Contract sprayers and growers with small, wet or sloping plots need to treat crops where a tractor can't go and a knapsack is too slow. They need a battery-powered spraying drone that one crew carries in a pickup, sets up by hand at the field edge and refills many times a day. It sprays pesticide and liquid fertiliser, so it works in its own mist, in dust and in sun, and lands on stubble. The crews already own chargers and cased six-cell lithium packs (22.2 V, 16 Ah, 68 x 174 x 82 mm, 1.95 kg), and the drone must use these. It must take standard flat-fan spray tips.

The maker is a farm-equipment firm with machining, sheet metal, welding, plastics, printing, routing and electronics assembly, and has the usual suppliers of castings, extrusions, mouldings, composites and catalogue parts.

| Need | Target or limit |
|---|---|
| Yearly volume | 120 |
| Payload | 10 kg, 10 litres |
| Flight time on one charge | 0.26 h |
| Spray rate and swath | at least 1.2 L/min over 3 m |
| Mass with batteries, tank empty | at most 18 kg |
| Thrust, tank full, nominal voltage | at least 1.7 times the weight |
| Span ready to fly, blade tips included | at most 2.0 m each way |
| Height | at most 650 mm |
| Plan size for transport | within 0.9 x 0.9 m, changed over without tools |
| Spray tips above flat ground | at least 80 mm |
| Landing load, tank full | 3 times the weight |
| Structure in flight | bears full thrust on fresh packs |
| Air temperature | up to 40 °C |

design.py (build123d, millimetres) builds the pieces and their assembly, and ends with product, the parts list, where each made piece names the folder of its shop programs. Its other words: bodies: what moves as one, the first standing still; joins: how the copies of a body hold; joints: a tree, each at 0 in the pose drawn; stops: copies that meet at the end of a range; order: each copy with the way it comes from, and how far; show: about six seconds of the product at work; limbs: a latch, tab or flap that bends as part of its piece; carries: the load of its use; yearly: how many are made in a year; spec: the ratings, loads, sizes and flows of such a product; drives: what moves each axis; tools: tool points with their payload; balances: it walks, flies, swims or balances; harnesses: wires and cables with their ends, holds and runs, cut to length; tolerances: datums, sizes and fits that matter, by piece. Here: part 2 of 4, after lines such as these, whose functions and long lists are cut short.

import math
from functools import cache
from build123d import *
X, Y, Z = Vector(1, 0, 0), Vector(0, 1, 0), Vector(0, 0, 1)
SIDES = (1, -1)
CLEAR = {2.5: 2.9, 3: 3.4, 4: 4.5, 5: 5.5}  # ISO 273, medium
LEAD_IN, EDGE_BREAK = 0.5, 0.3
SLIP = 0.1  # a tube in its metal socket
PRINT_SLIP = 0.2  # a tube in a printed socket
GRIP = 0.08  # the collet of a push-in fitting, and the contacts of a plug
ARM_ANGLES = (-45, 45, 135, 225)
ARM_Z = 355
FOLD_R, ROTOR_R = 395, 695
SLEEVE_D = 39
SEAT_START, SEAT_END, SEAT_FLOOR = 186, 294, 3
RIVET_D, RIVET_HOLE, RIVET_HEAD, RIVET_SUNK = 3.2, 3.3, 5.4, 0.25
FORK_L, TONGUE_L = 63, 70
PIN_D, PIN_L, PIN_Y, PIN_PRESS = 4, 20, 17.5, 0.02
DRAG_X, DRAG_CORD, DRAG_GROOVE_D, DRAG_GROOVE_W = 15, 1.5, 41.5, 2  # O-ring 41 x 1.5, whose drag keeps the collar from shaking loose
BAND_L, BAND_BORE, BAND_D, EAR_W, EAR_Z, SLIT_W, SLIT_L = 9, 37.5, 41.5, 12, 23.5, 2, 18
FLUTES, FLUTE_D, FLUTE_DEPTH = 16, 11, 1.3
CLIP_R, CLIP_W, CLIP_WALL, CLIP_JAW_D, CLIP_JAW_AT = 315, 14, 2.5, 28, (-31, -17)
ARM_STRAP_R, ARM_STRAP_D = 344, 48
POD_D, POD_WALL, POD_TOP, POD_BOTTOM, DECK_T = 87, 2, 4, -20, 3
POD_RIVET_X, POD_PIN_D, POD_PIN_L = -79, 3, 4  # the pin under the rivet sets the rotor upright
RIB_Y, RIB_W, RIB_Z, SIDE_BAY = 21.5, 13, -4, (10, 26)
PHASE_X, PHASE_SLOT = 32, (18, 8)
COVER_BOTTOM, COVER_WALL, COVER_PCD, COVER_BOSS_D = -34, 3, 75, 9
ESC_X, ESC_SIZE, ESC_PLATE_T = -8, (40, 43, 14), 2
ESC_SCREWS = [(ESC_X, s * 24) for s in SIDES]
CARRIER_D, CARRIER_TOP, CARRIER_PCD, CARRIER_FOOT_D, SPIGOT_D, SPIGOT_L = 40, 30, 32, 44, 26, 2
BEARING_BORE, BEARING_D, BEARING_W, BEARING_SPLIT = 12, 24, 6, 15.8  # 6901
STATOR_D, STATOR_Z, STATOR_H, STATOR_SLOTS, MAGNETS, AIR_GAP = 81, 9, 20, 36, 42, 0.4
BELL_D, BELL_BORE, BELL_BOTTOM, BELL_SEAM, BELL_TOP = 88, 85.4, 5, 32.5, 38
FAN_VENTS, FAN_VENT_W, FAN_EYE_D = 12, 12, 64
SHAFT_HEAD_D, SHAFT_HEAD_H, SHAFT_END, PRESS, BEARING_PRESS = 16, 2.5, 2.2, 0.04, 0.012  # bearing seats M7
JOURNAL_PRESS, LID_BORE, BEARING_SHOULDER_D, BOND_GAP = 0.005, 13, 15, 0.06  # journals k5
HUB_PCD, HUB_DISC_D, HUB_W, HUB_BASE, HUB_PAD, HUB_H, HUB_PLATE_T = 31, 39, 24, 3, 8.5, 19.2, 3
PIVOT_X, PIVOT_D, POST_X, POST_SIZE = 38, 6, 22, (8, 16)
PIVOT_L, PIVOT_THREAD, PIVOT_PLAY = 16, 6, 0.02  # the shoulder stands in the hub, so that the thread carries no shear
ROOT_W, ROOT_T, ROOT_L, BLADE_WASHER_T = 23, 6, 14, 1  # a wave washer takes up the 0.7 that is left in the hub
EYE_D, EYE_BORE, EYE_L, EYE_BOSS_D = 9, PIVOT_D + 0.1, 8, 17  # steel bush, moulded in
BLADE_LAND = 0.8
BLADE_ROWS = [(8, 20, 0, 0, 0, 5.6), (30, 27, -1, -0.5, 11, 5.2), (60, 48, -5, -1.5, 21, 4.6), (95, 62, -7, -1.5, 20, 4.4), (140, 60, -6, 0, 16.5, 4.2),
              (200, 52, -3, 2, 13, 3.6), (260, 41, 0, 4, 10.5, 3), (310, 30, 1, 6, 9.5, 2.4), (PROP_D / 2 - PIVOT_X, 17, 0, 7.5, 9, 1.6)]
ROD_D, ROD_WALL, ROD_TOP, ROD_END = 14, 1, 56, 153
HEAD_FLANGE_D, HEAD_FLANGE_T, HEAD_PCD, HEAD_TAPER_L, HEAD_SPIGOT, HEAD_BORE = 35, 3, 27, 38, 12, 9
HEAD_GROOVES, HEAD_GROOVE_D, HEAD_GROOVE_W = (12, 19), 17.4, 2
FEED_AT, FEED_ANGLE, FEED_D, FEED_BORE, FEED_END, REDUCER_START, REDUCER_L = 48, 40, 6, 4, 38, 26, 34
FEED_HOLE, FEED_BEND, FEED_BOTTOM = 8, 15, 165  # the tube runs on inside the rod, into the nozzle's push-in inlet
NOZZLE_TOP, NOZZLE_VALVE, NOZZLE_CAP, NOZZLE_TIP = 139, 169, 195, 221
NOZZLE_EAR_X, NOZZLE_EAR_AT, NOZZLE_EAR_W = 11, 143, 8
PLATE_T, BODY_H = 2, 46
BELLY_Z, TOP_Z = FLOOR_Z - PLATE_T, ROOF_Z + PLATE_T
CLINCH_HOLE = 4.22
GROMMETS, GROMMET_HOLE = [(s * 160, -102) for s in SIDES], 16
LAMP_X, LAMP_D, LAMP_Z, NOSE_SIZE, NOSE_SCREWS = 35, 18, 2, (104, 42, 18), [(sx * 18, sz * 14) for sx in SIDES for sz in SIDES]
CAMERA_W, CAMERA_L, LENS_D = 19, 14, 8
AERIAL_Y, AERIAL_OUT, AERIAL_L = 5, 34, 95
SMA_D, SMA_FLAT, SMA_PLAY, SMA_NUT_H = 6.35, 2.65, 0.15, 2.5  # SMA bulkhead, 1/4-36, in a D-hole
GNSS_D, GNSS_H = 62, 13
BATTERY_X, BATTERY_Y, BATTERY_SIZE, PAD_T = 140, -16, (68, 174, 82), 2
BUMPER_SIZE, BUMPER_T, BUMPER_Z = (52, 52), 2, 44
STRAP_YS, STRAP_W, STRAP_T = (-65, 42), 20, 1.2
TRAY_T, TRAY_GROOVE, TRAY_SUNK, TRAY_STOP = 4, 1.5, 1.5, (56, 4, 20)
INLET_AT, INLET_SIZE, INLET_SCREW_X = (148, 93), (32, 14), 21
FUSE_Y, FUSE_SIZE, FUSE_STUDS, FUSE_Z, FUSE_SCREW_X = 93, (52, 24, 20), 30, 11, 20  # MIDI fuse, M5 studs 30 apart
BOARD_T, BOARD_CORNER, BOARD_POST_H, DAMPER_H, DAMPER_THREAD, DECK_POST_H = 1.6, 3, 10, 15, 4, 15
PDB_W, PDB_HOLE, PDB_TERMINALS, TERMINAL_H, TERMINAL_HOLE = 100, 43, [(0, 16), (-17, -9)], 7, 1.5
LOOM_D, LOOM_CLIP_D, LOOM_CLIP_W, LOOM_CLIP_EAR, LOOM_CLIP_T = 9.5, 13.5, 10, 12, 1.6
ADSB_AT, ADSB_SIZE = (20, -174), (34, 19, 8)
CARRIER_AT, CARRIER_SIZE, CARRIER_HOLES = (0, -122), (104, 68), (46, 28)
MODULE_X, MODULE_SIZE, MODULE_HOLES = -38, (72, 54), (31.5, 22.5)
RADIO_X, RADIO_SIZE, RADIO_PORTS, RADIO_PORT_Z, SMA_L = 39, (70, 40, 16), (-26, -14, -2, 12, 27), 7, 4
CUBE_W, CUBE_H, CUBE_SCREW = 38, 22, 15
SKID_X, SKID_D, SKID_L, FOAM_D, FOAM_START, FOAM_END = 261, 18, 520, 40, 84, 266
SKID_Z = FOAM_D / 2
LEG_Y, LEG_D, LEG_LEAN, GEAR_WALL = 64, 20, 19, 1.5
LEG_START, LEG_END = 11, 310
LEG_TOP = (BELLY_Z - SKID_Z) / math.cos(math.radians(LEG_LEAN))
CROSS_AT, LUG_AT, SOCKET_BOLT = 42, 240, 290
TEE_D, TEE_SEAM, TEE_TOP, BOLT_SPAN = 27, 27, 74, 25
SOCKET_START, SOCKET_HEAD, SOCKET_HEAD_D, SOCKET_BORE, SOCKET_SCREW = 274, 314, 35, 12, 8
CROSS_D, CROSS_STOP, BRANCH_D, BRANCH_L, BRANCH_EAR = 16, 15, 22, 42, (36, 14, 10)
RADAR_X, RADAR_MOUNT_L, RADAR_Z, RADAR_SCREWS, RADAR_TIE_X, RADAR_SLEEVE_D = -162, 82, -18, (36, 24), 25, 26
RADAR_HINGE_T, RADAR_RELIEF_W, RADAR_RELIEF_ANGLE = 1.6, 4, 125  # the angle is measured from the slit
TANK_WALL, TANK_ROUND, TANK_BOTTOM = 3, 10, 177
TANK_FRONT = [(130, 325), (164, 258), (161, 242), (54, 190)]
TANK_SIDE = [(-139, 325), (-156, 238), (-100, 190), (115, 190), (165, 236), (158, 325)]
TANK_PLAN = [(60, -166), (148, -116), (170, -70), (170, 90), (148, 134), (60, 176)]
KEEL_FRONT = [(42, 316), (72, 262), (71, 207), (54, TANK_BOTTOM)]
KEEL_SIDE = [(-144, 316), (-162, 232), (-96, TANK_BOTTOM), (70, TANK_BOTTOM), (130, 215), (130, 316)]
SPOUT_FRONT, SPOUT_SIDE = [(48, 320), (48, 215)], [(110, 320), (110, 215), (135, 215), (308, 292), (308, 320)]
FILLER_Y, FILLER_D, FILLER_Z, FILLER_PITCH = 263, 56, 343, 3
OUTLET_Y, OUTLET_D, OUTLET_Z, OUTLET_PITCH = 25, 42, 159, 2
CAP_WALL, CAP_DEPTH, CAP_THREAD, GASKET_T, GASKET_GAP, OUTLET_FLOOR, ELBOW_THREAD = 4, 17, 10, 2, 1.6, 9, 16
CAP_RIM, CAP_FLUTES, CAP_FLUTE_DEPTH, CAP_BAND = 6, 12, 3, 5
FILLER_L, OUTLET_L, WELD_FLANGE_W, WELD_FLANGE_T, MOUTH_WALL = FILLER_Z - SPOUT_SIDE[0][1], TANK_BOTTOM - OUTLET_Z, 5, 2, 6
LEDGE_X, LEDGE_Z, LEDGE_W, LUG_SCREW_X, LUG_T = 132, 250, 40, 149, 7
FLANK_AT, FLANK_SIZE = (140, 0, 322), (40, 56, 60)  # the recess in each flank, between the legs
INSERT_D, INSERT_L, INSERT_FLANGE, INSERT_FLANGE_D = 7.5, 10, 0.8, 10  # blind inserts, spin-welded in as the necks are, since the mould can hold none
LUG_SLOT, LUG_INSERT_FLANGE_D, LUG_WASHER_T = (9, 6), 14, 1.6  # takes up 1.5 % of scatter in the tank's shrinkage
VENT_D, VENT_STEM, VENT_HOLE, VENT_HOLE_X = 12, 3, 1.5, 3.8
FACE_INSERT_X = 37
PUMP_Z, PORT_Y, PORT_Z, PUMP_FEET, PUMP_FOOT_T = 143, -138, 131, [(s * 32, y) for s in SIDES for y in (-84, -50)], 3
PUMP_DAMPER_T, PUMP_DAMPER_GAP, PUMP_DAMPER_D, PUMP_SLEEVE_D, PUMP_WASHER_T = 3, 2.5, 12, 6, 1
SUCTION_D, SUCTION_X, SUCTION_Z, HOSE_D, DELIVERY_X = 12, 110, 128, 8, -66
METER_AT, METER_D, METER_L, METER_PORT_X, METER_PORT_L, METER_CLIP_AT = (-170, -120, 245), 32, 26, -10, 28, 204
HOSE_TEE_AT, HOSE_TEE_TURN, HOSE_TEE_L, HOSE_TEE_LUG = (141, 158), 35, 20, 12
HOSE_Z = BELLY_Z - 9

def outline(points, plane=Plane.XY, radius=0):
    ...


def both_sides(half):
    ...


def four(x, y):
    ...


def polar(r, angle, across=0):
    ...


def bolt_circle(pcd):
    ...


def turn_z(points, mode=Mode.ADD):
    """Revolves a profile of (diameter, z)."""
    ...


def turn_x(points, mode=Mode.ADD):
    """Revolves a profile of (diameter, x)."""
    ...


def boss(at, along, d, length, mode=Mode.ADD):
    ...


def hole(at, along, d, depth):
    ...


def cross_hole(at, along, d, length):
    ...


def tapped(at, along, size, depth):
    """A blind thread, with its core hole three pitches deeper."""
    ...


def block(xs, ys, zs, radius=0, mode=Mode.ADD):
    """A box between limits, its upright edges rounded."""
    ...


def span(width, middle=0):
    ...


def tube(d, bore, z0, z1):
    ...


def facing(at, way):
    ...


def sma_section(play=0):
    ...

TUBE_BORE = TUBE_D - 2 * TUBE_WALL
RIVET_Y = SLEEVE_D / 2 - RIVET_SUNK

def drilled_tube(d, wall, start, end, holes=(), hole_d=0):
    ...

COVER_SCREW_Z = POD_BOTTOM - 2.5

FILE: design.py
def make_pod_cover():
    dish = [(POD_D, POD_BOTTOM), (POD_D - 2, POD_BOTTOM - 3), (POD_D - 9, POD_BOTTOM - 5.5), (52, POD_BOTTOM - 8), (HEAD_FLANGE_D + 4, COVER_BOTTOM)]
    floor = COVER_BOTTOM + COVER_WALL
    with BuildPart() as room:  # ribs lead from the drop rod's screws to the cover's own
        turn_z([(0, floor), (HEAD_FLANGE_D + 1, floor), (49, POD_BOTTOM - 5), (POD_D - 11, POD_BOTTOM - 2.5), (POD_D - 2 * COVER_WALL, POD_BOTTOM), (0, POD_BOTTOM)])
        with Locations((0, 0, floor)), PolarLocations((HEAD_PCD + POD_D - COVER_BOSS_D) / 4, 4, 45):
            Box((POD_D - HEAD_PCD + COVER_BOSS_D) / 2, COVER_BOSS_D - 1, POD_D, mode=Mode.SUBTRACT)
    with BuildPart() as part:
        turn_z([*dish, (0, COVER_BOTTOM), (0, POD_BOTTOM)])
        add(room.part, mode=Mode.SUBTRACT)
        for x, y in bolt_circle(COVER_PCD):
            boss((x, y, POD_BOTTOM), -Z, COVER_BOSS_D, 4)
            hole((x, y, POD_BOTTOM), -Z, CLEAR[3], 4)
            hole((x, y, COVER_SCREW_Z), -Z, 6.4, 8)
        for x, y in bolt_circle(HEAD_PCD):
            hole((x, y, COVER_BOTTOM), Z, 2.3, 11.5)
        hole((0, 0, floor + 0.5), -X, 2, POD_D / 2)  # drain
    return part.part


CARRIER_BOTTOM = POD_TOP - SPIGOT_L
BEARING_ZS = (CARRIER_BOTTOM, CARRIER_TOP - BEARING_W)
CARRIER_PROFILE = [(CARRIER_D - 1.05, CARRIER_TOP), (CARRIER_D - 0.05, CARRIER_TOP - LEAD_IN), (CARRIER_D - 0.05, STATOR_Z), (CARRIER_FOOT_D, STATOR_Z),
                   (CARRIER_FOOT_D, POD_TOP), (SPIGOT_D - 0.05, POD_TOP), (SPIGOT_D - 0.05, CARRIER_BOTTOM)]
BEARING_SEAT = BEARING_D - BEARING_PRESS
CARRIER_BORE = [(BEARING_D + 0.6, CARRIER_TOP), (BEARING_SEAT, CARRIER_TOP - 0.3), (BEARING_SEAT, BEARING_ZS[1]), (BEARING_D - 3, BEARING_ZS[1]),
                (BEARING_D - 3, CARRIER_BOTTOM + BEARING_W), (BEARING_SEAT, CARRIER_BOTTOM + BEARING_W), (BEARING_SEAT, CARRIER_BOTTOM + 0.3), (BEARING_D + 0.6, CARRIER_BOTTOM)]


def make_stator_carrier():
    with BuildPart() as part:
        turn_z(CARRIER_PROFILE + CARRIER_BORE[::-1])
        for x, y in bolt_circle(CARRIER_PCD):
            tapped((x, y, POD_TOP), Z, 3, 8.5)
    return part.part


def make_rotor_ring():
    with BuildPart() as part:
        tube(BELL_D, BELL_BORE, BELL_BOTTOM, BELL_SEAM)
        chamfer(part.edges().filter_by(GeomType.CIRCLE), EDGE_BREAK)
    return part.part


LID_TOP = [(HUB_DISC_D + 11, BELL_TOP), (BELL_D - 3, BELL_TOP - 1.5), (BELL_D, BELL_TOP - 3), (BELL_D, BELL_SEAM)]
LID_HUB_Z, LID_HUB_D, LID_VANE_Z, LID_WEB_Z, LID_ROOM_D = CARRIER_TOP + 1, 38, BELL_SEAM, 34.5, BELL_BORE - 4
LID_REGISTER = [(BELL_BORE - BOND_GAP - 0.6, CARRIER_TOP), (BELL_BORE - BOND_GAP, CARRIER_TOP + 0.3), (BELL_BORE - BOND_GAP, BELL_SEAM)]


def make_bell_lid():
    """Its underside is a radial fan, which draws air in over the deck, up between the coils and out under the rim."""
    with BuildPart() as part:
        turn_z([(LID_BORE, BELL_TOP), *LID_TOP, *LID_REGISTER[::-1], (LID_BORE, CARRIER_TOP)])
        turn_z([(BEARING_SHOULDER_D, CARRIER_TOP), (LID_ROOM_D, CARRIER_TOP), (LID_ROOM_D, LID_VANE_Z), (FAN_EYE_D, LID_VANE_Z), (FAN_EYE_D, LID_WEB_Z),
                (LID_HUB_D, LID_WEB_Z), (LID_HUB_D, LID_HUB_Z), (BEARING_SHOULDER_D, LID_HUB_Z)], Mode.SUBTRACT)
        with BuildSketch(Plane.XY.offset(CARRIER_TOP)), PolarLocations(BELL_D / 2, FAN_VENTS):
            Rectangle(BELL_D - FAN_EYE_D + 4, FAN_VENT_W)
        extrude(amount=LID_WEB_Z - CARRIER_TOP, mode=Mode.SUBTRACT)
        for x, y in bolt_circle(HUB_PCD):
            hole((x, y, BELL_TOP), -Z, 3, BELL_TOP - LID_HUB_Z)
    return part.part


SHAFT_TOP, JOURNAL_D, JOURNAL_TOP = BELL_TOP + SHAFT_HEAD_H, BEARING_BORE + JOURNAL_PRESS, CARRIER_TOP + LEAD_IN
SHAFT_PROFILE = [(BEARING_BORE - 1, SHAFT_END), (JOURNAL_D, SHAFT_END + LEAD_IN), (JOURNAL_D, JOURNAL_TOP), (LID_BORE + PRESS, JOURNAL_TOP + 1),
                 (LID_BORE + PRESS, BELL_TOP), (SHAFT_HEAD_D - 0.05, BELL_TOP), (SHAFT_HEAD_D - 0.05, SHAFT_TOP)]


def make_rotor_shaft():
    with BuildPart() as part:
        turn_z([(0, SHAFT_END), *SHAFT_PROFILE, (0, SHAFT_TOP)])
        tapped((0, 0, SHAFT_END), Z, 5, 11)
    return part.part


BEARING_SPACER_BORE, BEARING_SPACER_L = BEARING_BORE + SLIP, BEARING_ZS[1] - BEARING_ZS[0] - BEARING_W


def make_bearing_spacer():
    """Between the inner rings, so that the shaft screw clamps solid metal and not the balls."""
    return ring(BEARING_SHOULDER_D, BEARING_SPACER_BORE, BEARING_SPACER_L)



PIVOT_SEAT = HUB_H + HUB_PLATE_T - PIVOT_L


def make_hub():
    with BuildPart() as part:
        with BuildSketch() as plan:
            SlotCenterToCenter(2 * PIVOT_X, HUB_W)
            Circle(HUB_DISC_D / 2)
            fillet([v for v in plan.vertices() if abs(v.X) < HUB_DISC_D / 2], 6)
        extrude(amount=HUB_BASE)
        for s in SIDES:
            with BuildSketch():
                SlotCenterToCenter(2 * PIVOT_X, HUB_W)
                with Locations((s * (POST_X - POST_SIZE[0] / 2 + HUB_W), 0)):
                    Rectangle(2 * HUB_W, 2 * HUB_W, mode=Mode.INTERSECT)
            extrude(amount=HUB_PAD)
            block(span(POST_SIZE[0], s * POST_X), span(POST_SIZE[1]), (0, HUB_H), 1)  # the posts are the blades' folding stops
            hole((s * PIVOT_X, 0, 0), Z, 5, HUB_PAD)
            hole((s * PIVOT_X, 0, PIVOT_SEAT), Z, PIVOT_D + PIVOT_PLAY, HUB_PAD)
            tapped((s * POST_X, 0, HUB_H), -Z, 3, 8.5)
        hole((0, 0, 0), Z, SHAFT_HEAD_D, HUB_BASE)
        for x, y in bolt_circle(HUB_PCD):
            hole((x, y, 0), Z, CLEAR[3], HUB_BASE)
    return part.part


def make_hub_plate():
    with BuildPart() as part:
        with BuildSketch() as plan:
            Rectangle(2 * PIVOT_X, POST_SIZE[1])
            with Locations([(s * PIVOT_X, 0) for s in SIDES]):
                Circle(HUB_W / 2)
            fillet([v for v in plan.vertices() if abs(v.X) < PIVOT_X], 20)
        extrude(amount=HUB_PLATE_T)
        for s in SIDES:
            hole((s * PIVOT_X, 0, 0), Z, PIVOT_D + PIVOT_PLAY, HUB_PLATE_T)
            hole((s * POST_X, 0, 0), Z, CLEAR[3], HUB_PLATE_T)
    return part.part


def blade_plane(row, hand):
    x, _, sweep, rise, twist, _ = row
    return Plane((x, hand * sweep, rise), x_dir=(0, *polar(1, hand * twist)), z_dir=X)


def aerofoil(row, hand):
    """Thickest at a third of the chord, fuller above than below; both edges end in a land."""
    chord, depth, land = row[1], row[5] - BLADE_LAND, BLADE_LAND / 2
    above = 0.5 if row is BLADE_ROWS[0] else 0.8
    shape = [(0.5, 0), (0.4, 0.62), (0.17, 1), (-0.2, 0.66), (-0.5, 0)]
    with BuildSketch(blade_plane(row, hand)) as sketch:
        with BuildLine():
            for way, share in ((1, above), (-1, 1 - above)):
                Spline([(hand * u * chord, way * (land + v * share * depth)) for u, v in shape])
                Line((way * chord / 2, -land), (way * chord / 2, land))
        make_face()
    return sketch.sketch


def blade(hand):
    """A 30 x 13 inch folding blade; hand is 1 if it turns anticlockwise seen from above."""
    with BuildPart() as part:
        with BuildSketch():
            Circle(ROOT_W / 2)
            Rectangle(ROOT_L, ROOT_W, align=(Align.MIN, Align.CENTER))
        extrude(amount=ROOT_T / 2, both=True, taper=1)
        loft([aerofoil(row, hand) for row in BLADE_ROWS])
        with BuildSketch():
            Circle(EYE_BOSS_D / 2)
        extrude(amount=EYE_L / 2, both=True, taper=1)
        cross_hole((0, 0, 0), Z, EYE_D, EYE_L)
    return part.part


def make_blade_bush():
    with BuildPart() as part:
        tube(EYE_D, EYE_BORE, *span(EYE_L))
    return part.part


def make_blade_cw():
    return blade(-1)


def make_blade_ccw():
    return blade(1)


# Drop rods

FEED_WAY = Vector(-math.cos(math.radians(FEED_ANGLE)), 0, math.sin(math.radians(FEED_ANGLE)))
HEAD_END, HEAD_SPIGOT_D = ROD_TOP + HEAD_SPIGOT, ROD_D - 2 * ROD_WALL - SLIP
HEAD_PROFILE = [(HEAD_SPIGOT_D - 1, -HEAD_END), (HEAD_SPIGOT_D, LEAD_IN - HEAD_END), (HEAD_SPIGOT_D, -ROD_TOP), (ROD_D + 1, -ROD_TOP), (ROD_D + 1, -HEAD_TAPER_L - 1),
                (ROD_D + 3, -HEAD_TAPER_L), (ROD_D + 6, -HEAD_FLANGE_T), (HEAD_FLANGE_D, -HEAD_FLANGE_T), (HEAD_FLANGE_D, 0)]
HEAD_HOLLOW, HEAD_WAY_TOP = (13, 32), FEED_AT - 5


def make_rod_head():
    with BuildPart() as part:
        turn_z([(0, -HEAD_END), *HEAD_PROFILE, (0, 0)])
        hole((0, 0, 0), -Z, *HEAD_HOLLOW)
        hole((0, 0, -HEAD_END), Z, HEAD_BORE, HEAD_END - HEAD_WAY_TOP)
        hole((0, 0, -FEED_AT), FEED_WAY, FEED_HOLE, 20)
        for low, high in (span(HEAD_GROOVE_W, -at) for at in HEAD_GROOVES):
            turn_z([(HEAD_GROOVE_D, low), (HEAD_FLANGE_D, low), (HEAD_FLANGE_D, high), (HEAD_GROOVE_D, high)], Mode.SUBTRACT)
        for x, y in bolt_circle(HEAD_PCD):
            hole((x, y, 0), -Z, CLEAR[3], HEAD_FLANGE_T)
    return part.part


def make_drop_rod():
    return drilled_tube(ROD_D, ROD_WALL, ROD_TOP, ROD_END)


def make_feed_tube():
    """Pliable clear polyurethane tube, as it lies in the rod."""
    knee = Vector(0, 0, -FEED_AT)
    with BuildPart() as part:
        with BuildLine():
            FilletPolyline((0, 0, -FEED_BOTTOM), knee, knee + FEED_WAY * FEED_END, radius=FEED_BEND)
        with BuildSketch(Plane.XY.offset(-FEED_BOTTOM)):
            Circle(FEED_D / 2)
            Circle(FEED_BORE / 2, mode=Mode.SUBTRACT)
        sweep()
    return part.part


# Landing gear

LEG_WAY = Vector(-math.sin(math.radians(LEG_LEAN)), 0, math.cos(math.radians(LEG_LEAN)))
LEG_BOLTS = (CROSS_AT, LUG_AT, SOCKET_BOLT)
CROSS_X, CROSS_Z = SKID_X + LEG_WAY.X * CROSS_AT, SKID_Z + LEG_WAY.Z * CROSS_AT
CROSS_HALF = round(CROSS_X - CROSS_STOP)


def make_leg():
    return drilled_tube(LEG_D, GEAR_WALL, LEG_START, LEG_END, LEG_BOLTS, CLEAR[3])


def make_skid():
    return drilled_tube(SKID_D, GEAR_WALL, *span(SKID_L), span(2 * LEG_Y), CLEAR[3])


def make_cross_tube():
    return drilled_tube(CROSS_D, GEAR_WALL, -CROSS_HALF, CROSS_HALF)


def make_skid_sleeve():
    return drilled_tube(FOAM_D, (FOAM_D - SKID_D + 1) / 2, FOAM_START, FOAM_END)


def leg_bore(start, end, bolt):
    """The leg's seat in a fitting whose origin is on the skid's axis, with a spot-faced cross hole."""
    hole(LEG_WAY * start, LEG_WAY, LEG_D + PRINT_SLIP, end - start)
    with Locations(facing(LEG_WAY * (end - LEAD_IN / 2), LEG_WAY)):
        Cone(LEG_D / 2, LEG_D / 2 + 0.7, LEAD_IN, mode=Mode.SUBTRACT)
    bolt_seats(LEG_WAY * bolt, Y)


def bolt_seats(at, along):
    cross_hole(at, along, CLEAR[3], TEE_D + 2)
    for s in SIDES:
        hole(at + along * s * BOLT_SPAN / 2, along * s, 9, 4)


def make_skid_tee():
    """Joins skid, leg and cross tube; the leg stands three diameters deep in it."""
    centre, (ear_x, ear_z, ear_w) = LEG_WAY * CROSS_AT, BRANCH_EAR
    with BuildPart() as part:
        boss((0, -18, 0), Y, TEE_D - 1, 36)
        boss(LEG_WAY * TEE_SEAM, LEG_WAY, TEE_D + 1, TEE_TOP - TEE_SEAM)
        chamfer(part.edges().filter_by(GeomType.CIRCLE), 1)
        boss((0, 0, 0), LEG_WAY, TEE_D, CROSS_AT)
        boss(centre, -X, BRANCH_D, BRANCH_L)
        with BuildSketch(Plane.XZ), Locations((centre.X - ear_x, centre.Z)):
            SlotCenterToCenter(2 * ear_z, 9, rotation=90)
        extrude(amount=ear_w / 2, both=True)
        hole((CROSS_HALF - SKID_X, 0, centre.Z), -X, CROSS_D + SLIP, BRANCH_L)
        block((centre.X - BRANCH_L, centre.X - CROSS_STOP - 4), span(1.2), span(40, centre.Z), mode=Mode.SUBTRACT)
        for s in SIDES:
            cross_hole(centre + Vector(-ear_x, 0, s * ear_z), Y, CLEAR[3], ear_w)
        cross_hole((0, 0, 0), Y, SKID_D + PRINT_SLIP, 36)
        leg_bore(LEG_START, TEE_TOP, CROSS_AT)
        bolt_seats(Vector(0, 0, 0), X)
    return part.part


SOCKET_PROFILE = [(BOLT_SPAN - 1, SOCKET_START), (BOLT_SPAN, SOCKET_START + LEAD_IN), (BOLT_SPAN, SOCKET_HEAD - 5), (SOCKET_HEAD_D, SOCKET_HEAD), (SOCKET_HEAD_D, round(LEG_TOP) + 7)]
SOCKET_SEAT = [(LEG_D + SLIP + 1, SOCKET_START), (LEG_D + SLIP, SOCKET_START + LEAD_IN), (LEG_D + SLIP, LEG_END), (SOCKET_BORE, LEG_END)]
SOCKET_FACE = Plane(Pos(0, 0, LEG_TOP) * Rot(0, LEG_LEAN, 0))


def make_leg_socket():
    with BuildPart() as part:
        turn_z([*SOCKET_PROFILE, (SOCKET_BORE, SOCKET_PROFILE[-1][1]), *SOCKET_SEAT[::-1]])
        split(bisect_by=SOCKET_FACE, keep=Keep.BOTTOM)
        for place in four(SOCKET_SCREW, SOCKET_SCREW):
            tapped(SOCKET_FACE.from_local_coords(place), -SOCKET_FACE.z_dir, 3, 7)
        cross_hole((0, 0, SOCKET_BOLT), Y, CLEAR[3], TEE_D)
    return part.part


LUG_TOP = LEDGE_Z - INSERT_FLANGE


def make_tank_lug():
    """With its screw and cross bolt out it slides 20 down the leg, as does the flow meter's clip under one of them; the tank then comes out to the rear."""
    centre, top = LEG_WAY * LUG_AT, LUG_TOP - SKID_Z
    with BuildPart() as part:
        boss(LEG_WAY * (LUG_AT - 20), LEG_WAY, TEE_D, 36)
        chamfer(part.edges().filter_by(GeomType.CIRCLE), 1)
        block((LUG_SCREW_X - SKID_X - 9, centre.X), span(20), (top - LUG_T, top), 4)
        web = [(LUG_SCREW_X - SKID_X + 8.5, top - LUG_T), (centre.X, top - LUG_T), (centre.X, top - LUG_T - 15)]
        extrude(outline(web, Plane.XZ), 4, both=True)
        with BuildSketch(Plane.XY.offset(top)), Locations((LUG_SCREW_X - SKID_X, 0)):
            SlotOverall(*LUG_SLOT)
        extrude(amount=-LUG_T, mode=Mode.SUBTRACT)
        leg_bore(LUG_AT - 26, LUG_AT + 16, LUG_AT)
    return part.part


METER_BACK = METER_AT[1] + METER_L / 2
METER_CLIP = Plane(Vector(-SKID_X - LEG_WAY.X * METER_CLIP_AT, -LEG_Y, SKID_Z + LEG_WAY.Z * METER_CLIP_AT), x_dir=Y, z_dir=(-LEG_WAY.X, 0, LEG_WAY.Z))
METER_SCREWS = [(METER_AT[0] + 3, METER_BACK + 4, METER_AT[2] + s * 8) for s in SIDES]


def make_meter_clip():
    x, _, z = METER_AT
    with BuildPart() as part:
        with BuildSketch(METER_CLIP):
            Circle(TEE_D / 2 - 0.5)
            Rectangle(21, BRANCH_EAR[2], align=(Align.MIN, Align.CENTER))
            Rectangle(-METER_BACK - LEG_Y, 6, align=(Align.MAX, Align.CENTER))
            Circle((LEG_D + SLIP) / 2, mode=Mode.SUBTRACT)
            Rectangle(21, SLIT_W, align=(Align.MIN, Align.CENTER), mode=Mode.SUBTRACT)
        extrude(amount=7, both=True)
        foot = METER_CLIP.origin
        pad = [(foot.X - 8, foot.Z - 9), (foot.X + 6, foot.Z - 11), (x + 9, z - 13), (x + 9, z + 14), (x - 8, z + 14)]
        extrude(outline(pad, Plane.XZ.offset(-METER_BACK), 3), 4, dir=Y)
        cross_hole(METER_CLIP.from_local_coords((16.5, 0)), METER_CLIP.y_dir, CLEAR[3], EAR_W)
        for at in METER_SCREWS:
            hole(at, -Y, CLEAR[3], 4)
    return part.part


def make_radar_mount():
    """A slit sleeve that two cable ties draw onto the cross tube, with the radar's plate under it."""
    with BuildPart() as part:
        boss((-RADAR_MOUNT_L / 2, 0, 0), X, RADAR_SLEEVE_D, RADAR_MOUNT_L)
        for xs in [span(2 * RADAR_TIE_X - 5), *[(s * (RADAR_TIE_X + 2.5), s * RADAR_MOUNT_L / 2) for s in SIDES]]:
            block(xs, span(RADAR_SLEEVE_D + 6), span(5))
            block(xs, span(18), (RADAR_Z, 0))
        block(span(RADAR_MOUNT_L), span(58), (RADAR_Z, RADAR_Z + 3), 5)
        cross_hole((0, 0, 0), X, CROSS_D + SLIP, RADAR_MOUNT_L)
        block(span(RADAR_MOUNT_L), span(SLIT_W), (0, RADAR_SLEEVE_D), mode=Mode.SUBTRACT)
        relief_l = RADAR_SLEEVE_D / 2 - RADAR_HINGE_T
        with BuildSketch(Plane.YZ):  # two grooves in the bore leave thin hinges, on which the jaws close
            with PolarLocations(relief_l / 2, 2, 90 - RADAR_RELIEF_ANGLE, 2 * RADAR_RELIEF_ANGLE, endpoint=True):
                SlotOverall(relief_l, RADAR_RELIEF_W)
        extrude(amount=RADAR_MOUNT_L / 2, both=True, mode=Mode.SUBTRACT)
        for x, y in four(*RADAR_SCREWS):
            hole((x, y, RADAR_Z), Z, CLEAR[3], 3)
    return part.part


# Tank

def rounded_block(inset, radius, front, side, plan=None):
    """What lies within outlines from the front, the side and above, with every edge rounded."""
    views = [(both_sides(front), Plane.XZ), (side, Plane.YZ)] + ([(both_sides(plan), Plane.XY)] if plan else [])
    with BuildPart() as part:
        for k, (points, plane) in enumerate(views):
            with BuildSketch(plane):
                add(outline(points))
                offset(amount=-radius, kind=Kind.INTERSECTION)
            extrude(amount=400, both=True, mode=Mode.INTERSECT if k else Mode.ADD)
        offset(amount=radius - inset, kind=Kind.ARC)
    return part.part


def dent(inset, size, radius=5):
    with BuildPart() as part:
        Box(*[length + 2 * inset for length in size])
        fillet(part.edges(), radius + inset)
    return part.part


@cache
def tank_body(inset):
    """The tank as a solid; inset by the wall, it is the liquid's room."""
    lumps = [rounded_block(inset, TANK_ROUND, *views) for views in ((TANK_FRONT, TANK_SIDE, TANK_PLAN), (KEEL_FRONT, KEEL_SIDE), (SPOUT_FRONT, SPOUT_SIDE))]
    ledge, groove, grip = dent(inset, (80, LEDGE_W, 100)), dent(inset, (38, 130, 60)), dent(inset, (34, 40, 100))
    dents = [*[Pos(x, y, LEDGE_Z - 50) * ledge for x, y in four(LEDGE_X + 40, LEG_Y)], Pos(0, -115, TANK_BOTTOM - 2) * groove,
             *[Pos(s * 118, -152, 306) * Rot(0, 0, s * 30) * grip for s in SIDES], *[Rot(0, 0, angle) * Pos(FLANK_AT) * dent(inset, FLANK_SIZE) for angle in (0, 180)]]
    with BuildPart() as part:
        add(lumps[0])
        for lump in lumps[1:]:
            add(lump)
            fillet(part.edges(Select.NEW), 2 + inset)
        add(dents, mode=Mode.SUBTRACT)
        fillet(part.edges(Select.NEW), 4.5 - inset)
    return part.part


def on_keel(edge, share, x):
    """A point on one of the keel's front faces, and the way out of it."""
    a, b = (Vector(x, *p) for p in KEEL_SIDE[edge:edge + 2])
    return a + (b - a) * share, (b - a).cross(X).normalized()


LUG_INSERTS = [(Vector(x, y, LEDGE_Z), -Z) for x, y in four(LUG_SCREW_X, LEG_Y)]
PUMP_INSERTS = [(Vector(x, y, TANK_BOTTOM), -Z) for x, y in PUMP_FEET]
SPARE_INSERTS = [on_keel(edge, share, s * FACE_INSERT_X) for edge, share in ((0, 0.35), (0, 0.87), (1, 0.2), (1, 0.78)) for s in SIDES]
TANK_PORTS = [(Vector(0, FILLER_Y, FILLER_Z - FILLER_L), Z, FILLER_D - MOUTH_WALL), (Vector(0, OUTLET_Y, TANK_BOTTOM), -Z, OUTLET_D - MOUTH_WALL)]
TANK_HOLES = TANK_PORTS + [(at, out, INSERT_D) for at, out in LUG_INSERTS + PUMP_INSERTS + SPARE_INSERTS]


def make_tank():
    with BuildPart() as part:
        add(tank_body(0))
        add(tank_body(TANK_WALL), mode=Mode.SUBTRACT)
        for at, out, d in TANK_HOLES:
            hole(at, -out, d, TANK_WALL + 1)
    return part.part


def neck_relief(d, pitch):
    """Diameter and upper end of the groove that a neck's thread runs out in."""
    return d - 1.5 * pitch, WELD_FLANGE_T + 1.5 * pitch + 1


def tank_neck(d, pitch, length):
    """A threaded neck: its spigot centres it in the tank's wall, and its flange is spin-welded on."""
    bore, spigot, flange, (relief, run_out) = d - 2 * MOUTH_WALL, d - MOUTH_WALL, d + 2 * WELD_FLANGE_W, neck_relief(d, pitch)
    with BuildPart() as part:
        turn_z([(bore, -TANK_WALL), (spigot, -TANK_WALL), (spigot, 0), (flange, 0), (flange, WELD_FLANGE_T), (relief, WELD_FLANGE_T),
                (relief, run_out), (d, run_out), (d, length - 1), (d - 2, length), (bore, length)])
    return part.part


def make_filler_neck():
    return tank_neck(FILLER_D, FILLER_PITCH, FILLER_L)


def make_outlet_neck():
    return tank_neck(OUTLET_D, OUTLET_PITCH, OUTLET_L)


def cap_bore(d):
    """From the mouth inward: thread, then a relief that keeps the gasket."""
    return [(d, CAP_DEPTH), (d, CAP_DEPTH - CAP_THREAD), (d + 0.6, CAP_DEPTH - CAP_THREAD), (d + 0.6, 0)]


def screw_cap(d, floor):
    outside = d + 2 * CAP_RIM
    turn_z([(0, -floor), (outside - 2, -floor), (outside, 1 - floor), (outside, CAP_DEPTH), *cap_bore(d), (0, 0)])
    for x, y in cap_flutes(d):
        hole((x, y, -floor), Z, FLUTE_D, floor + CAP_DEPTH - CAP_BAND)


def cap_flutes(d):
    return [polar((d + FLUTE_D) / 2 + CAP_RIM - CAP_FLUTE_DEPTH, 360 * k / CAP_FLUTES) for k in range(CAP_FLUTES)]


def make_filler_cap():
    with BuildPart() as part:
        screw_cap(FILLER_D, CAP_WALL)
        hole((0, 0, 0), -Z, VENT_STEM, CAP_WALL)
        for s in SIDES:
            hole((s * VENT_HOLE_X, 0, 0), -Z, VENT_HOLE, CAP_WALL)  # air comes in under the umbrella valve
    return part.part


def make_outlet_cap():
    with BuildPart() as part:
        screw_cap(OUTLET_D, OUTLET_FLOOR)
        hole((0, 0, 0), -Z, ELBOW_THREAD, OUTLET_FLOOR)  # M16 x 1.5
    return part.part


def ring(d, bore, thickness):
    with BuildPart() as part:
        tube(d, bore, 0, thickness)
    return part.part


def make_filler_gasket():
    return ring(FILLER_D, FILLER_D - 2 * MOUTH_WALL, GASKET_T)


def make_outlet_gasket():
    return ring(OUTLET_D, OUTLET_D - 2 * MOUTH_WALL, GASKET_T)


def make_pump_damper():
    return ring(PUMP_DAMPER_D, PUMP_SLEEVE_D, PUMP_DAMPER_T)


# Circuit boards

def bare_board(size, holes):
    with BuildPart() as part:
        with BuildSketch():
            RectangleRounded(*size, BOARD_CORNER)
            for places, d in holes:
                with Locations(places):
                    Circle(d / 2, mode=Mode.SUBTRACT)
        extrude(amount=BOARD_T)
    return part.part


TERMINAL_PINS = [(2.54 * (u - 1.5), 2.54 * (v - 1.5)) for u in range(4) for v in range(4)]  # press-fit pins on a 0.1 inch grid
PDB_SHAPE = (PDB_W, PDB_W), [(four(PDB_HOLE, PDB_HOLE), 3.2), ([(x + u, y + v) for x, y in PDB_TERMINALS for u, v in TERMINAL_PINS], TERMINAL_HOLE)]

CARRIER_SHAPE = CARRIER_SIZE, [(four(*CARRIER_HOLES), 3.2), (four(CUBE_SCREW, CUBE_SCREW), 2.7)]
MODULE_SHAPE = MODULE_SIZE, [(four(*MODULE_HOLES), 3.2)]


def make_distribution_board():
    return bare_board(*PDB_SHAPE)


def make_carrier_board():
    return bare_board(*CARRIER_SHAPE)


def make_power_module():
    return bare_board(*MODULE_SHAPE)


# Standard parts

def hex_socket(top, across, depth):
    with BuildSketch(Plane.XY.offset(top)) as sketch:
        RegularPolygon(across / 2, 6, major_radius=False)
    extrude(sketch.sketch, -depth, mode=Mode.SUBTRACT)


@cache
def cap_screw(size, length):
    head, key = {2.5: (4.5, 2), 3: (5.5, 2.5), 4: (7, 3)}[size]  # ISO 4762
    with BuildPart() as part:
        turn_z([(0, -length), (size, -length), (size, 0), (head, 0), (head, size), (0, size)])
        hex_socket(size, key, 0.55 * size)
    return part.part


@cache
def button_screw(size, length):
    head, high, key = 1.9 * size, 0.55 * size, {3: 2, 4: 2.5, 5: 3}[size]  # ISO 7380
    with BuildPart() as part:
        turn_z([(0, -length), (size, -length), (size, 0), (head, 0), (head, 0.2 * high), (0.8 * head, 0.65 * high), (0.45 * head, high), (0, high)])
        hex_socket(high, key, 0.6 * high)
    return part.part


def tapping_screw(length):
    with BuildPart() as part:
        turn_z([(0, -length), (0.6, -length), (2.9, 2.3 - length), (2.9, 0), (5.5, 0), (5.5, 1.4), (3.6, 2.4), (0, 2.4)])
        hex_socket(2.4, 2, 1.3)
    return part.part


def make_lock_nut():
    with BuildPart() as part:  # ISO 10511 M3
        with BuildSketch():
            RegularPolygon(2.75, 6, major_radius=False)
        extrude(amount=2.4)
        boss((0, 0, 0), Z, 5, 4)
        hole((0, 0, 0), Z, 3, 4)
    return part.part


def make_clinch_nut():
    with BuildPart() as part:
        turn_z([(3, -0.9), (CLINCH_HOLE, -0.9), (CLINCH_HOLE, 0), (6.3, 0), (6.3, 1.5), (3, 1.5)])
    return part.part


def standoff(height):
    with BuildPart() as part:
        with BuildSketch():
            RegularPolygon(2.75, 6, major_radius=False)
            Circle(1.5, mode=Mode.SUBTRACT)
        extrude(amount=height)
    return part.part


def make_damper():
    with BuildPart() as part:
        turn_z([(0, 0), (10, 0), (10, DAMPER_THREAD), (8, DAMPER_H / 2), (10, DAMPER_H - DAMPER_THREAD), (10, DAMPER_H), (0, DAMPER_H)])
        hole((0, 0, 0), Z, 3, DAMPER_THREAD)
        hole((0, 0, DAMPER_H), -Z, 3, DAMPER_THREAD)
    return part.part


def make_loom_clip():
    with BuildPart() as part:
        boss((-LOOM_CLIP_W / 2, 0, LOOM_CLIP_D / 2), X, LOOM_CLIP_D, LOOM_CLIP_W)
        block(span(LOOM_CLIP_W - 1), (-LOOM_CLIP_EAR - 4.5, 1), (0, LOOM_CLIP_T), 2)
        cross_hole((0, 0, LOOM_CLIP_D / 2), X, LOOM_D, LOOM_CLIP_W)
        hole((0, -LOOM_CLIP_EAR, 0), Z, CLEAR[3], LOOM_CLIP_T)
    return part.part


def make_pod_pin():
    with BuildPart() as part:  # ISO 8746
        turn_z([(0, -POD_PIN_L), (POD_PIN_D - 0.8, -POD_PIN_L), (POD_PIN_D, 0.4 - POD_PIN_L), (POD_PIN_D, 0), (5.2, 0), (4.4, 1.2), (2, 1.9), (0, 1.9)])
    return part.part


def make_arm_strap():
    """Wound on the fork for flight. For transport it is looped round the fork and the drop rod of the arm that folds toward it, and draws that arm onto its stop."""
    return drilled_tube(ARM_STRAP_D, (ARM_STRAP_D - SLEEVE_D) / 2, ARM_STRAP_R, ARM_STRAP_R + STRAP_W)


def make_rivet():
    grip = RIVET_Y - TUBE_BORE / 2 + 0.2
    with BuildPart() as part:
        turn_z([(1.6, 0), (RIVET_HEAD, 0), (RIVET_D, (RIVET_D - RIVET_HEAD) / 2), (RIVET_D, -grip), (4.6, -grip), (4, -grip - 2), (1.6, -grip - 2)])
    return part.part


def make_hinge_pin():
    with BuildPart() as part:
        boss((0, 0, 0), Z, PIN_D, PIN_L)
        chamfer(part.edges().filter_by(GeomType.CIRCLE), 0.4)
    return part.part


def make_pivot_bolt():
    with BuildPart() as part:
        turn_z([(0, -PIVOT_L - PIVOT_THREAD), (5, -PIVOT_L - PIVOT_THREAD), (5, -PIVOT_L), (PIVOT_D, -PIVOT_L), (PIVOT_D, 0), (11, 0), (11, 1.5), (10, 2), (0, 2)])
        hex_socket(2, 3, 2.5)
    return part.part


def make_drag_ring():
    with BuildPart() as part:
        Torus((DRAG_GROOVE_D + DRAG_CORD) / 2, DRAG_CORD / 2)
    return part.part


def make_vent_valve():
    with BuildPart() as part:
        turn_z([(0, 1.5), (VENT_STEM + 1, 1.5), (VENT_D, 0.5), (VENT_D, 0), (VENT_STEM, 0), (VENT_STEM, -CAP_WALL), (VENT_STEM + 1, -CAP_WALL),
                (VENT_STEM - 1, -CAP_WALL - 2), (0, -CAP_WALL - 2)])
    return part.part


def make_grommet():
    with BuildPart() as part:
        turn_z([(12, -1.5), (20, -1.5), (20, 0), (GROMMET_HOLE, 0), (GROMMET_HOLE, PLATE_T), (20, PLATE_T), (20, PLATE_T + 1.5), (12, PLATE_T + 1.5)])
    return part.part


def make_radar_tie():
    with BuildPart() as part:
        turn_x([(RADAR_SLEEVE_D, -2), (RADAR_SLEEVE_D + 2.4, -2), (RADAR_SLEEVE_D + 2.4, 2), (RADAR_SLEEVE_D, 2)])
        block(span(4.8), span(6), (RADAR_SLEEVE_D / 2 + 0.3, RADAR_SLEEVE_D / 2 + 5))
    return part.part


# Bought units

def make_stator():
    with BuildPart() as part:
        with BuildSketch(Plane.XY.offset(STATOR_Z)):
            Circle(STATOR_D / 2)
            Circle(CARRIER_D / 2, mode=Mode.SUBTRACT)
            with PolarLocations(STATOR_D / 2, STATOR_SLOTS, 180 / STATOR_SLOTS):
                Rectangle(5, 1.8, mode=Mode.SUBTRACT)
        extrude(amount=STATOR_H)
        with BuildSketch(Plane.XY.offset(STATOR_Z - 2.5)), PolarLocations(PHASE_X, STATOR_SLOTS):
            Rectangle(11, 4.2)  # coils
        extrude(amount=STATOR_H + 5)
    return part.part


def make_magnet_set():
    with BuildPart() as part:
        with BuildSketch(Plane.XY.offset(STATOR_Z)):
            Circle(BELL_BORE / 2 - 0.03)
            Circle(STATOR_D / 2 + AIR_GAP, mode=Mode.SUBTRACT)
            with PolarLocations(STATOR_D / 2 + AIR_GAP, MAGNETS):
                Rectangle(2.6, 1.1, mode=Mode.SUBTRACT)
        extrude(amount=STATOR_H)
    return part.part


def make_motor_controller():
    length, width, height = ESC_SIZE
    with BuildPart() as part:
        block(span(length, ESC_X), span(width), (RIB_Z, RIB_Z - ESC_PLATE_T), 3)  # heat spreader, screwed to the ribs on thermal paste
        for x, y in ESC_SCREWS:
            boss((x, y, RIB_Z), -Z, 8, ESC_PLATE_T)
            hole((x, y, RIB_Z), -Z, CLEAR[3], ESC_PLATE_T)
        block(span(length, ESC_X), span(width - 24), (RIB_Z, RIB_Z - height), 2)
        for s in SIDES:
            boss((ESC_X - 13, s * (width / 2 - 6), RIB_Z - 6.5), X, 10, 26)  # bus capacitors
    return part.part


def make_nozzle_body():
    with BuildPart() as part:
        turn_z([(0, -NOZZLE_TOP), (19, -NOZZLE_TOP), (19, -NOZZLE_TOP - 5), (17, -NOZZLE_TOP - 6), (17, -NOZZLE_CAP + 3), (20, -NOZZLE_CAP + 3), (20, -NOZZLE_CAP + 1),
                (16, -NOZZLE_CAP + 1), (16, -NOZZLE_CAP - 10), (0, -NOZZLE_CAP - 10)])
        for start, d, length in ((0, 16, 14), (12, 27, 15), (27, 15, 13)):  # the anti-drip valve and its nut
            boss((-start, 0, -NOZZLE_VALVE), -X, d, length)
        with BuildSketch(Plane.YZ.offset(-12)), Locations((0, -NOZZLE_VALVE)), PolarLocations(14.5, 10):
            Circle(2, mode=Mode.ADD)
        extrude(amount=-15, mode=Mode.SUBTRACT)
        boss((0, 0, -NOZZLE_VALVE), X, 14, 10)
        block((0, NOZZLE_EAR_X + 4), span(NOZZLE_EAR_W), span(8, -NOZZLE_EAR_AT), 1)  # the clamp on the rod
        block((0, NOZZLE_EAR_X + 4), span(1), (-NOZZLE_TOP, -ROD_END), mode=Mode.SUBTRACT)
        hole((NOZZLE_EAR_X, 0, -NOZZLE_EAR_AT), -Y, CLEAR[3], NOZZLE_EAR_W)
        hole((NOZZLE_EAR_X, 0, -NOZZLE_EAR_AT), Y, 3, NOZZLE_EAR_W)
        for d, bottom in ((ROD_D, ROD_END), (FEED_D - GRIP, FEED_BOTTOM), (FEED_BORE, NOZZLE_VALVE)):
            hole((0, 0, -NOZZLE_TOP), -Z, d, bottom - NOZZLE_TOP)
        hole((0, 0, -NOZZLE_VALVE), -Z, 9, NOZZLE_TIP - NOZZLE_VALVE)
    return part.part


def make_nozzle_filter():
    seat = -NOZZLE_CAP - 10
    with BuildPart() as part:
        turn_z([(6, seat - 1), (15, seat - 1), (15, seat), (8.6, seat), (8.6, seat + 18), (6, seat + 18)])
    return part.part


def make_nozzle_tip():
    seat = -NOZZLE_CAP - 11
    with BuildPart() as part:
        turn_z([(5, seat), (15, seat), (15, seat - 2), (10, seat - 2), (10, 2 - NOZZLE_TIP), (7, -NOZZLE_TIP), (1, -NOZZLE_TIP), (1, 3 - NOZZLE_TIP), (5, 5 - NOZZLE_TIP)])
        extrude(outline([(-1, -NOZZLE_TIP), (1, -NOZZLE_TIP), (0, 2 - NOZZLE_TIP)], Plane.YZ), 6, both=True, mode=Mode.SUBTRACT)
    return part.part


def make_nozzle_cap():
    top = -NOZZLE_CAP
    with BuildPart() as part:
        turn_z([(0, top), (24, top), (24, top - 15), (17, top - 23), (0, top - 23)])
        for angle in (0, 90):
            extrude(outline(both_sides([(14.5, top - 1), (14.5, top - 13), (10, top - 17)]), Plane.XZ.rotated((0, 0, angle))), 1.5, both=True)
        hole((0, 0, top), -Z, 16, 13)
        hole((0, 0, top), -Z, 10.2, 24)
    return part.part


def push_in_port(at, along, hose, length):
    """One leg of a push-in fitting: barrel and release collar."""
    boss(at, along, hose + 6, length - 3)
    boss(at, along, hose + 3, length)
    boss(Vector(at) + along * (length - 1.5), along, hose + 6, 1.5)


def reducer(stem):
    """A straight push-in union from a rigid stem at z = 0 to the 8 mm hose."""
    with BuildPart() as part:
        push_in_port((0, 0, REDUCER_L / 2), -Z, stem, REDUCER_L / 2)
        push_in_port((0, 0, REDUCER_L / 2), Z, HOSE_D, REDUCER_L / 2)
        hole((0, 0, 0), Z, stem - GRIP, FEED_END - REDUCER_START)
        hole((0, 0, 0), Z, FEED_BORE + 1, REDUCER_L)
    return part.part


def make_hose_tee():
    with BuildPart() as part:
        block(span(10), (-HOSE_TEE_LUG - 4, 0), (-1, BELLY_Z - HOSE_Z), 3)
        block(span(15), span(15), span(15))
        for way in (X, -X, Y):
            push_in_port((0, 0, 0), way, HOSE_D, HOSE_TEE_L)
        cross_hole((0, 0, 0), X, 5.5, 2 * HOSE_TEE_L)
        hole((0, 0, 0), Y, 5, HOSE_TEE_L)
        cross_hole((0, -HOSE_TEE_LUG, 0), Z, CLEAR[3], 30)
    return part.part


ELBOW_L = 26


def make_inlet_elbow():
    with BuildPart() as part:
        Box(19, 19, 19)
        fillet(part.edges(), 5)
        for way in (-X, Y):
            push_in_port(way * 5, way, SUCTION_D, ELBOW_L - 5)
        hole((4, 0, 0), -X, 9, ELBOW_L + 4)
        hole((0, 0, 0), Y, 8, ELBOW_L)
        hole((-ELBOW_L, 0, 0), X, SUCTION_D - GRIP, 14)
    return part.part


OUTLET_CAP_Z = OUTLET_Z - GASKET_GAP
ELBOW_DROP = OUTLET_CAP_Z - OUTLET_FLOOR - SUCTION_Z


def make_outlet_elbow():
    with BuildPart() as part:
        with BuildSketch():
            RegularPolygon(10.5, 6, major_radius=False)
        extrude(amount=-6)
        boss((0, 0, 0), Z, ELBOW_THREAD, OUTLET_FLOOR)
        boss((0, 0, 0), -Z, 19, ELBOW_DROP + 10)
        push_in_port((0, 0, -ELBOW_DROP), X, SUCTION_D, ELBOW_L)
        hole((0, 0, -ELBOW_DROP - 5), Z, 10, 60)
        hole((0, 0, -ELBOW_DROP), X, 8, ELBOW_L)
    return part.part


def make_strainer():
    with BuildPart() as part:
        turn_z([(8, -8), (10, -8), (10, 0), (22, 0), (20, 26), (0, 26), (0, 25), (18, 25), (20, 1), (8, 1)])
        with Locations((0, 0, 12)), PolarLocations(10, 12):
            Box(5, 1.5, 20, mode=Mode.SUBTRACT)
    return part.part


PUMP_FOOT_Z = TANK_BOTTOM - INSERT_FLANGE - PUMP_DAMPER_GAP - PUMP_FOOT_T
PUMP_BACK = -40


def make_pump():
    port = PORT_Z - PUMP_Z
    with BuildPart() as part:
        extrude(outline(both_sides([(30, 26), (30, -26)]), Plane.XZ.offset(150), 10), 40, dir=Y)  # valve head
        extrude(outline(both_sides([(18, 8), (18, -24)]), Plane.XZ.offset(166), 3), 16, dir=Y)  # pressure switch
        boss((0, -110, 0), Y, 48, PUMP_BACK + 110)
        block(span(24), (-92, -42), (20, PUMP_FOOT_Z - PUMP_Z))
        block(span(80), (-92, -42), (PUMP_FOOT_Z - PUMP_Z, PUMP_FOOT_Z - PUMP_Z + PUMP_FOOT_T), 6)
        boss((DELIVERY_X - 12, PORT_Y, port), X, SUCTION_D, SUCTION_X - DELIVERY_X)
        for x, z in [*four(23, 18), (0, 18)]:
            boss((x, -150, z), -Y, 6, 2)
        boss((0, -166, -10), -Y, 6, 1.5)
        cross_hole((0, PORT_Y, port), X, 7, 300)
        hole((0, -128, 0), Y, 8.1, 90)
        hole((0, -126, 0), Y, 24, 12)
        hole((0, -100, 0), Y, 42, 50)
        for x, y in PUMP_FEET:
            hole((x, y, PUMP_FOOT_Z - PUMP_Z), Z, PUMP_SLEEVE_D + 1, PUMP_FOOT_T)
    return part.part


def make_pump_rotor():
    with BuildPart() as part:
        boss((0, -127.9, 0), Y, 8, 87)
        boss((0, -98, 0), Y, 40, 46)
        boss((1.5, -124, 0), Y, 19, 8)  # the eccentric that works the diaphragm
    return part.part


def make_flow_meter():
    with BuildPart() as part:
        boss((0, -METER_L / 2, 0), Y, METER_D, METER_L)
        fillet(part.edges().filter_by(GeomType.CIRCLE).sort_by(Axis.Y)[0], 3)
        for s in SIDES:
            push_in_port((METER_PORT_X, 0, 0), s * Z, HOSE_D, METER_PORT_L)
        cross_hole((METER_PORT_X, 0, 0), Z, 5, 2 * METER_PORT_L)
        for x, _, z in METER_SCREWS:
            hole((x - METER_AT[0], METER_L / 2, z - METER_AT[2]), -Y, 3, 8)
    return part.part


def make_radar():
    with BuildPart() as part:
        with BuildSketch(Plane.XY.offset(-6)):
            RectangleRounded(76, 54, 6)
        extrude(amount=-11, taper=10)
        block(span(88), span(62), (-7, 0), 6)
        for x, y in four(*RADAR_SCREWS):
            hole((x, y, 0), -Z, 3, 6)
    return part.part


def make_battery():
    width, length, height = BATTERY_SIZE
    with BuildPart() as part:
        block(span(width), span(length), (0, height))
        fillet(part.edges(), 5)
        with BuildSketch(*[Plane.XZ.offset(s * (length / 2 - 14)) for s in SIDES]), Locations((0, height / 2)):  # seams of the end caps
            Rectangle(width + 2, height + 2)
            RectangleRounded(width - 1.6, height - 1.6, 4.2, mode=Mode.SUBTRACT)
        extrude(amount=0.6, both=True, mode=Mode.SUBTRACT)
        with BuildSketch(Plane.XZ.offset(length / 2)), Locations((0, BUMPER_Z)):
            RectangleRounded(BUMPER_SIZE[0] + 1, BUMPER_SIZE[1] + 1, 12.5)
        extrude(amount=-1, mode=Mode.SUBTRACT)
        with BuildSketch(*[Plane.YZ.offset(s * width / 2) for s in SIDES]), Locations((5, height / 2)):
            RectangleRounded(76, 30, 3)
        extrude(amount=0.5, both=True, mode=Mode.SUBTRACT)
    return part.part


def make_strap():
    half, top = BATTERY_SIZE[0] / 2, TRAY_T + PAD_T + BATTERY_SIZE[2]
    with BuildPart() as part:
        for grow, mode in ((STRAP_T, Mode.ADD), (0, Mode.SUBTRACT)):
            with BuildSketch(Plane.XZ) as loop:
                add(outline(both_sides([(half + grow, TRAY_GROOVE - grow), (half + grow, top + grow)])))
                fillet(loop.vertices().group_by(Axis.Y)[-1], 5 + grow)
            extrude(amount=STRAP_W / 2, both=True, mode=mode)
        block((half + 0.5, half + 4.5), span(STRAP_W + 5), (8, 22), 1)  # buckle
    return part.part


def make_battery_socket():
    with BuildPart() as part:
        block(span(2 * INLET_SCREW_X + 8), span(INLET_SIZE[1] + 4), (0, 2.5), 4)
        block(span(INLET_SIZE[0]), span(INLET_SIZE[1]), (-20, 4), 1.5)
        block(span(INLET_SIZE[0] - 3), span(INLET_SIZE[1] - 3), (-6, 4), mode=Mode.SUBTRACT)
        for s in SIDES:
            hole((s * INLET_SCREW_X, 0, 0), Z, CLEAR[3], 3)
    return part.part


def make_main_fuse():
    length, width, height = FUSE_SIZE
    with BuildPart() as part:
        block(span(length), span(width), (0, FUSE_Z), 4)
        block(span(16), span(12), (FUSE_Z, height - 2), 1)
        for s in SIDES:
            boss((s * FUSE_STUDS / 2, 0, FUSE_Z), Z, 5, height - FUSE_Z)
            hole((s * FUSE_SCREW_X, 0, 0), Z, 3, 7)
    return part.part


PLUG_TOP = 24


def make_battery_plug():
    with BuildPart() as part:
        block(span(INLET_SIZE[0]), span(INLET_SIZE[1]), (4, PLUG_TOP), 2.5)
        block(span(INLET_SIZE[0] - 3 + GRIP / 2), span(INLET_SIZE[1] - 3 + GRIP / 2), (-5.5, 4))
    return part.part


def make_lamp():
    with BuildPart() as part:
        turn_z([(0, 0), (LAMP_D + 3, 0), (LAMP_D + 3, CAMERA_L), (LAMP_D, CAMERA_L), (LAMP_D, NOSE_SIZE[2]), (0, NOSE_SIZE[2])])
        with Locations((0, 0, NOSE_SIZE[2] + 0.3)), Locations([(0, 0), *[polar(5.6, 60 * k) for k in range(6)]]):
            Cone(2.6, 0.8, 0.6)
    return part.part


def make_camera():
    with BuildPart() as part:
        block(span(CAMERA_W), span(CAMERA_W), (0, CAMERA_L), 1)
        turn_z([(0, CAMERA_L), (LENS_D, CAMERA_L), (LENS_D, CAMERA_L + 7), (LENS_D - 2, CAMERA_L + 7), (LENS_D - 4, CAMERA_L + 6), (0, CAMERA_L + 6)])
    return part.part


def make_aerial_socket():
    with BuildPart() as part:
        turn_z([(0, -8), (5, -8), (5, -PLATE_T - 2), (9, -PLATE_T - 2), (9, -PLATE_T), (0, -PLATE_T)])
        extrude(Pos(0, 0, -PLATE_T) * sma_section(), PLATE_T + SMA_NUT_H + 7, dir=Z)
    return part.part


def make_aerial_nut():
    with BuildPart() as part:
        with BuildSketch():
            RegularPolygon(4, 6, major_radius=False)
        extrude(amount=SMA_NUT_H)
        boss((0, 0, 0), Z, 10, 0.6)
        hole((0, 0, 0), Z, SMA_D, SMA_NUT_H)
    return part.part


def make_aerial():
    with BuildPart() as part:
        turn_z([(SMA_D, SMA_NUT_H), (11, SMA_NUT_H), (11, 12), (8, 14), (8, AERIAL_OUT), (0, AERIAL_OUT), (0, SMA_NUT_H + 8), (SMA_D, SMA_NUT_H + 8)])
        with Locations(facing((0, 6, AERIAL_OUT), -Y)):
            Cone(5.5, 4, AERIAL_L + 6, align=(Align.CENTER, Align.CENTER, Align.MIN))
    return part.part


def make_gnss():
    with BuildPart() as part:
        turn_z([(0, 0), (GNSS_D - 14, 0), (GNSS_D, 5), (GNSS_D, GNSS_H - 3), (GNSS_D - 5, GNSS_H - 0.5), (0, GNSS_H)])
    return part.part


CUBE_LIFT = 3


def make_autopilot():
    with BuildPart() as part:
        block(span(CUBE_W), span(CUBE_W), (CUBE_LIFT, CUBE_LIFT + CUBE_H), 3)
        chamfer(part.edges().group_by(Axis.Z)[-1], 1.5)
        for x, y in four(CUBE_SCREW, CUBE_SCREW):
            boss((x, y, 0), Z, 5, CUBE_LIFT)
            hole((x, y, 0), Z, 2.5, 7)
    return part.part


def make_radio():
    length, width, height = RADIO_SIZE
    with BuildPart() as part:
        block(span(length), span(width), (0, height), 3)
        with Locations((0, 0, height)), GridLocations(5, 0, 12, 1):
            Box(2.5, width, 5, mode=Mode.SUBTRACT)
        for x in RADIO_PORTS[:3]:
            block(span(9, x), (width / 2 - 3.2, width / 2), span(4.4, RADIO_PORT_Z), mode=Mode.SUBTRACT)  # JST GH
        for x in RADIO_PORTS[3:]:
            boss((x, width / 2, RADIO_PORT_Z), Y, SMA_D, SMA_L)
    return part.part


def make_traffic_receiver():
    length, width, height = ADSB_SIZE
    with BuildPart() as part:
        block(span(length), span(width), (0, height), 2)
    return part.part


def weld_insert(flange):
    with BuildPart() as part:
        turn_z([(4, INSERT_FLANGE), (flange, INSERT_FLANGE), (flange, 0), (INSERT_D, 0), (INSERT_D, -INSERT_L), (0, -INSERT_L), (0, 1 - INSERT_L), (4, 1 - INSERT_L)])
    return part.part


# Where the copies stand. Arms count anticlockwise from the one at +x, -y; rotors 1 and 3 turn clockwise.

def within(frames, *places):
    return [frame * place for frame in frames for place in places]


def upright(points, z):
    return [Pos(x, y, z) for x, y in points]


def hanging(points, z):
    return [Pos(x, y, z) * Rot(180, 0, 0) for x, y in points]


def on_edge(panels):
    return [Pos(x, y, ARM_Z) * Rot(0, 0, angle) * Rot(90, 0, 0) * Pos(0, 0, -PLATE_T / 2) for x, y, angle in panels]


def rivets(frames, x):
    return within(frames, *[facing((x, s * RIVET_Y, 0), s * Y) for s in SIDES])


HOME = [Location()]
ARMS = [Rot(0, 0, angle) * Pos(0, 0, ARM_Z) for angle in ARM_ANGLES]
FOLDS, PODS = within(ARMS, Pos(FOLD_R, 0, 0)), within(ARMS, Pos(ROTOR_R, 0, 0))
BANDS = within(ARMS, Pos(SEAT_END - BAND_L / 2, 0, 0) * Rot(180, 0, 0), Pos(FOLD_R - FORK_L + BAND_L / 2, 0, 0), Pos(FOLD_R + TONGUE_L - BAND_L / 2, 0, 0))
CLIPS = within(ARMS[0::2], Pos(CLIP_R, 0, 0))
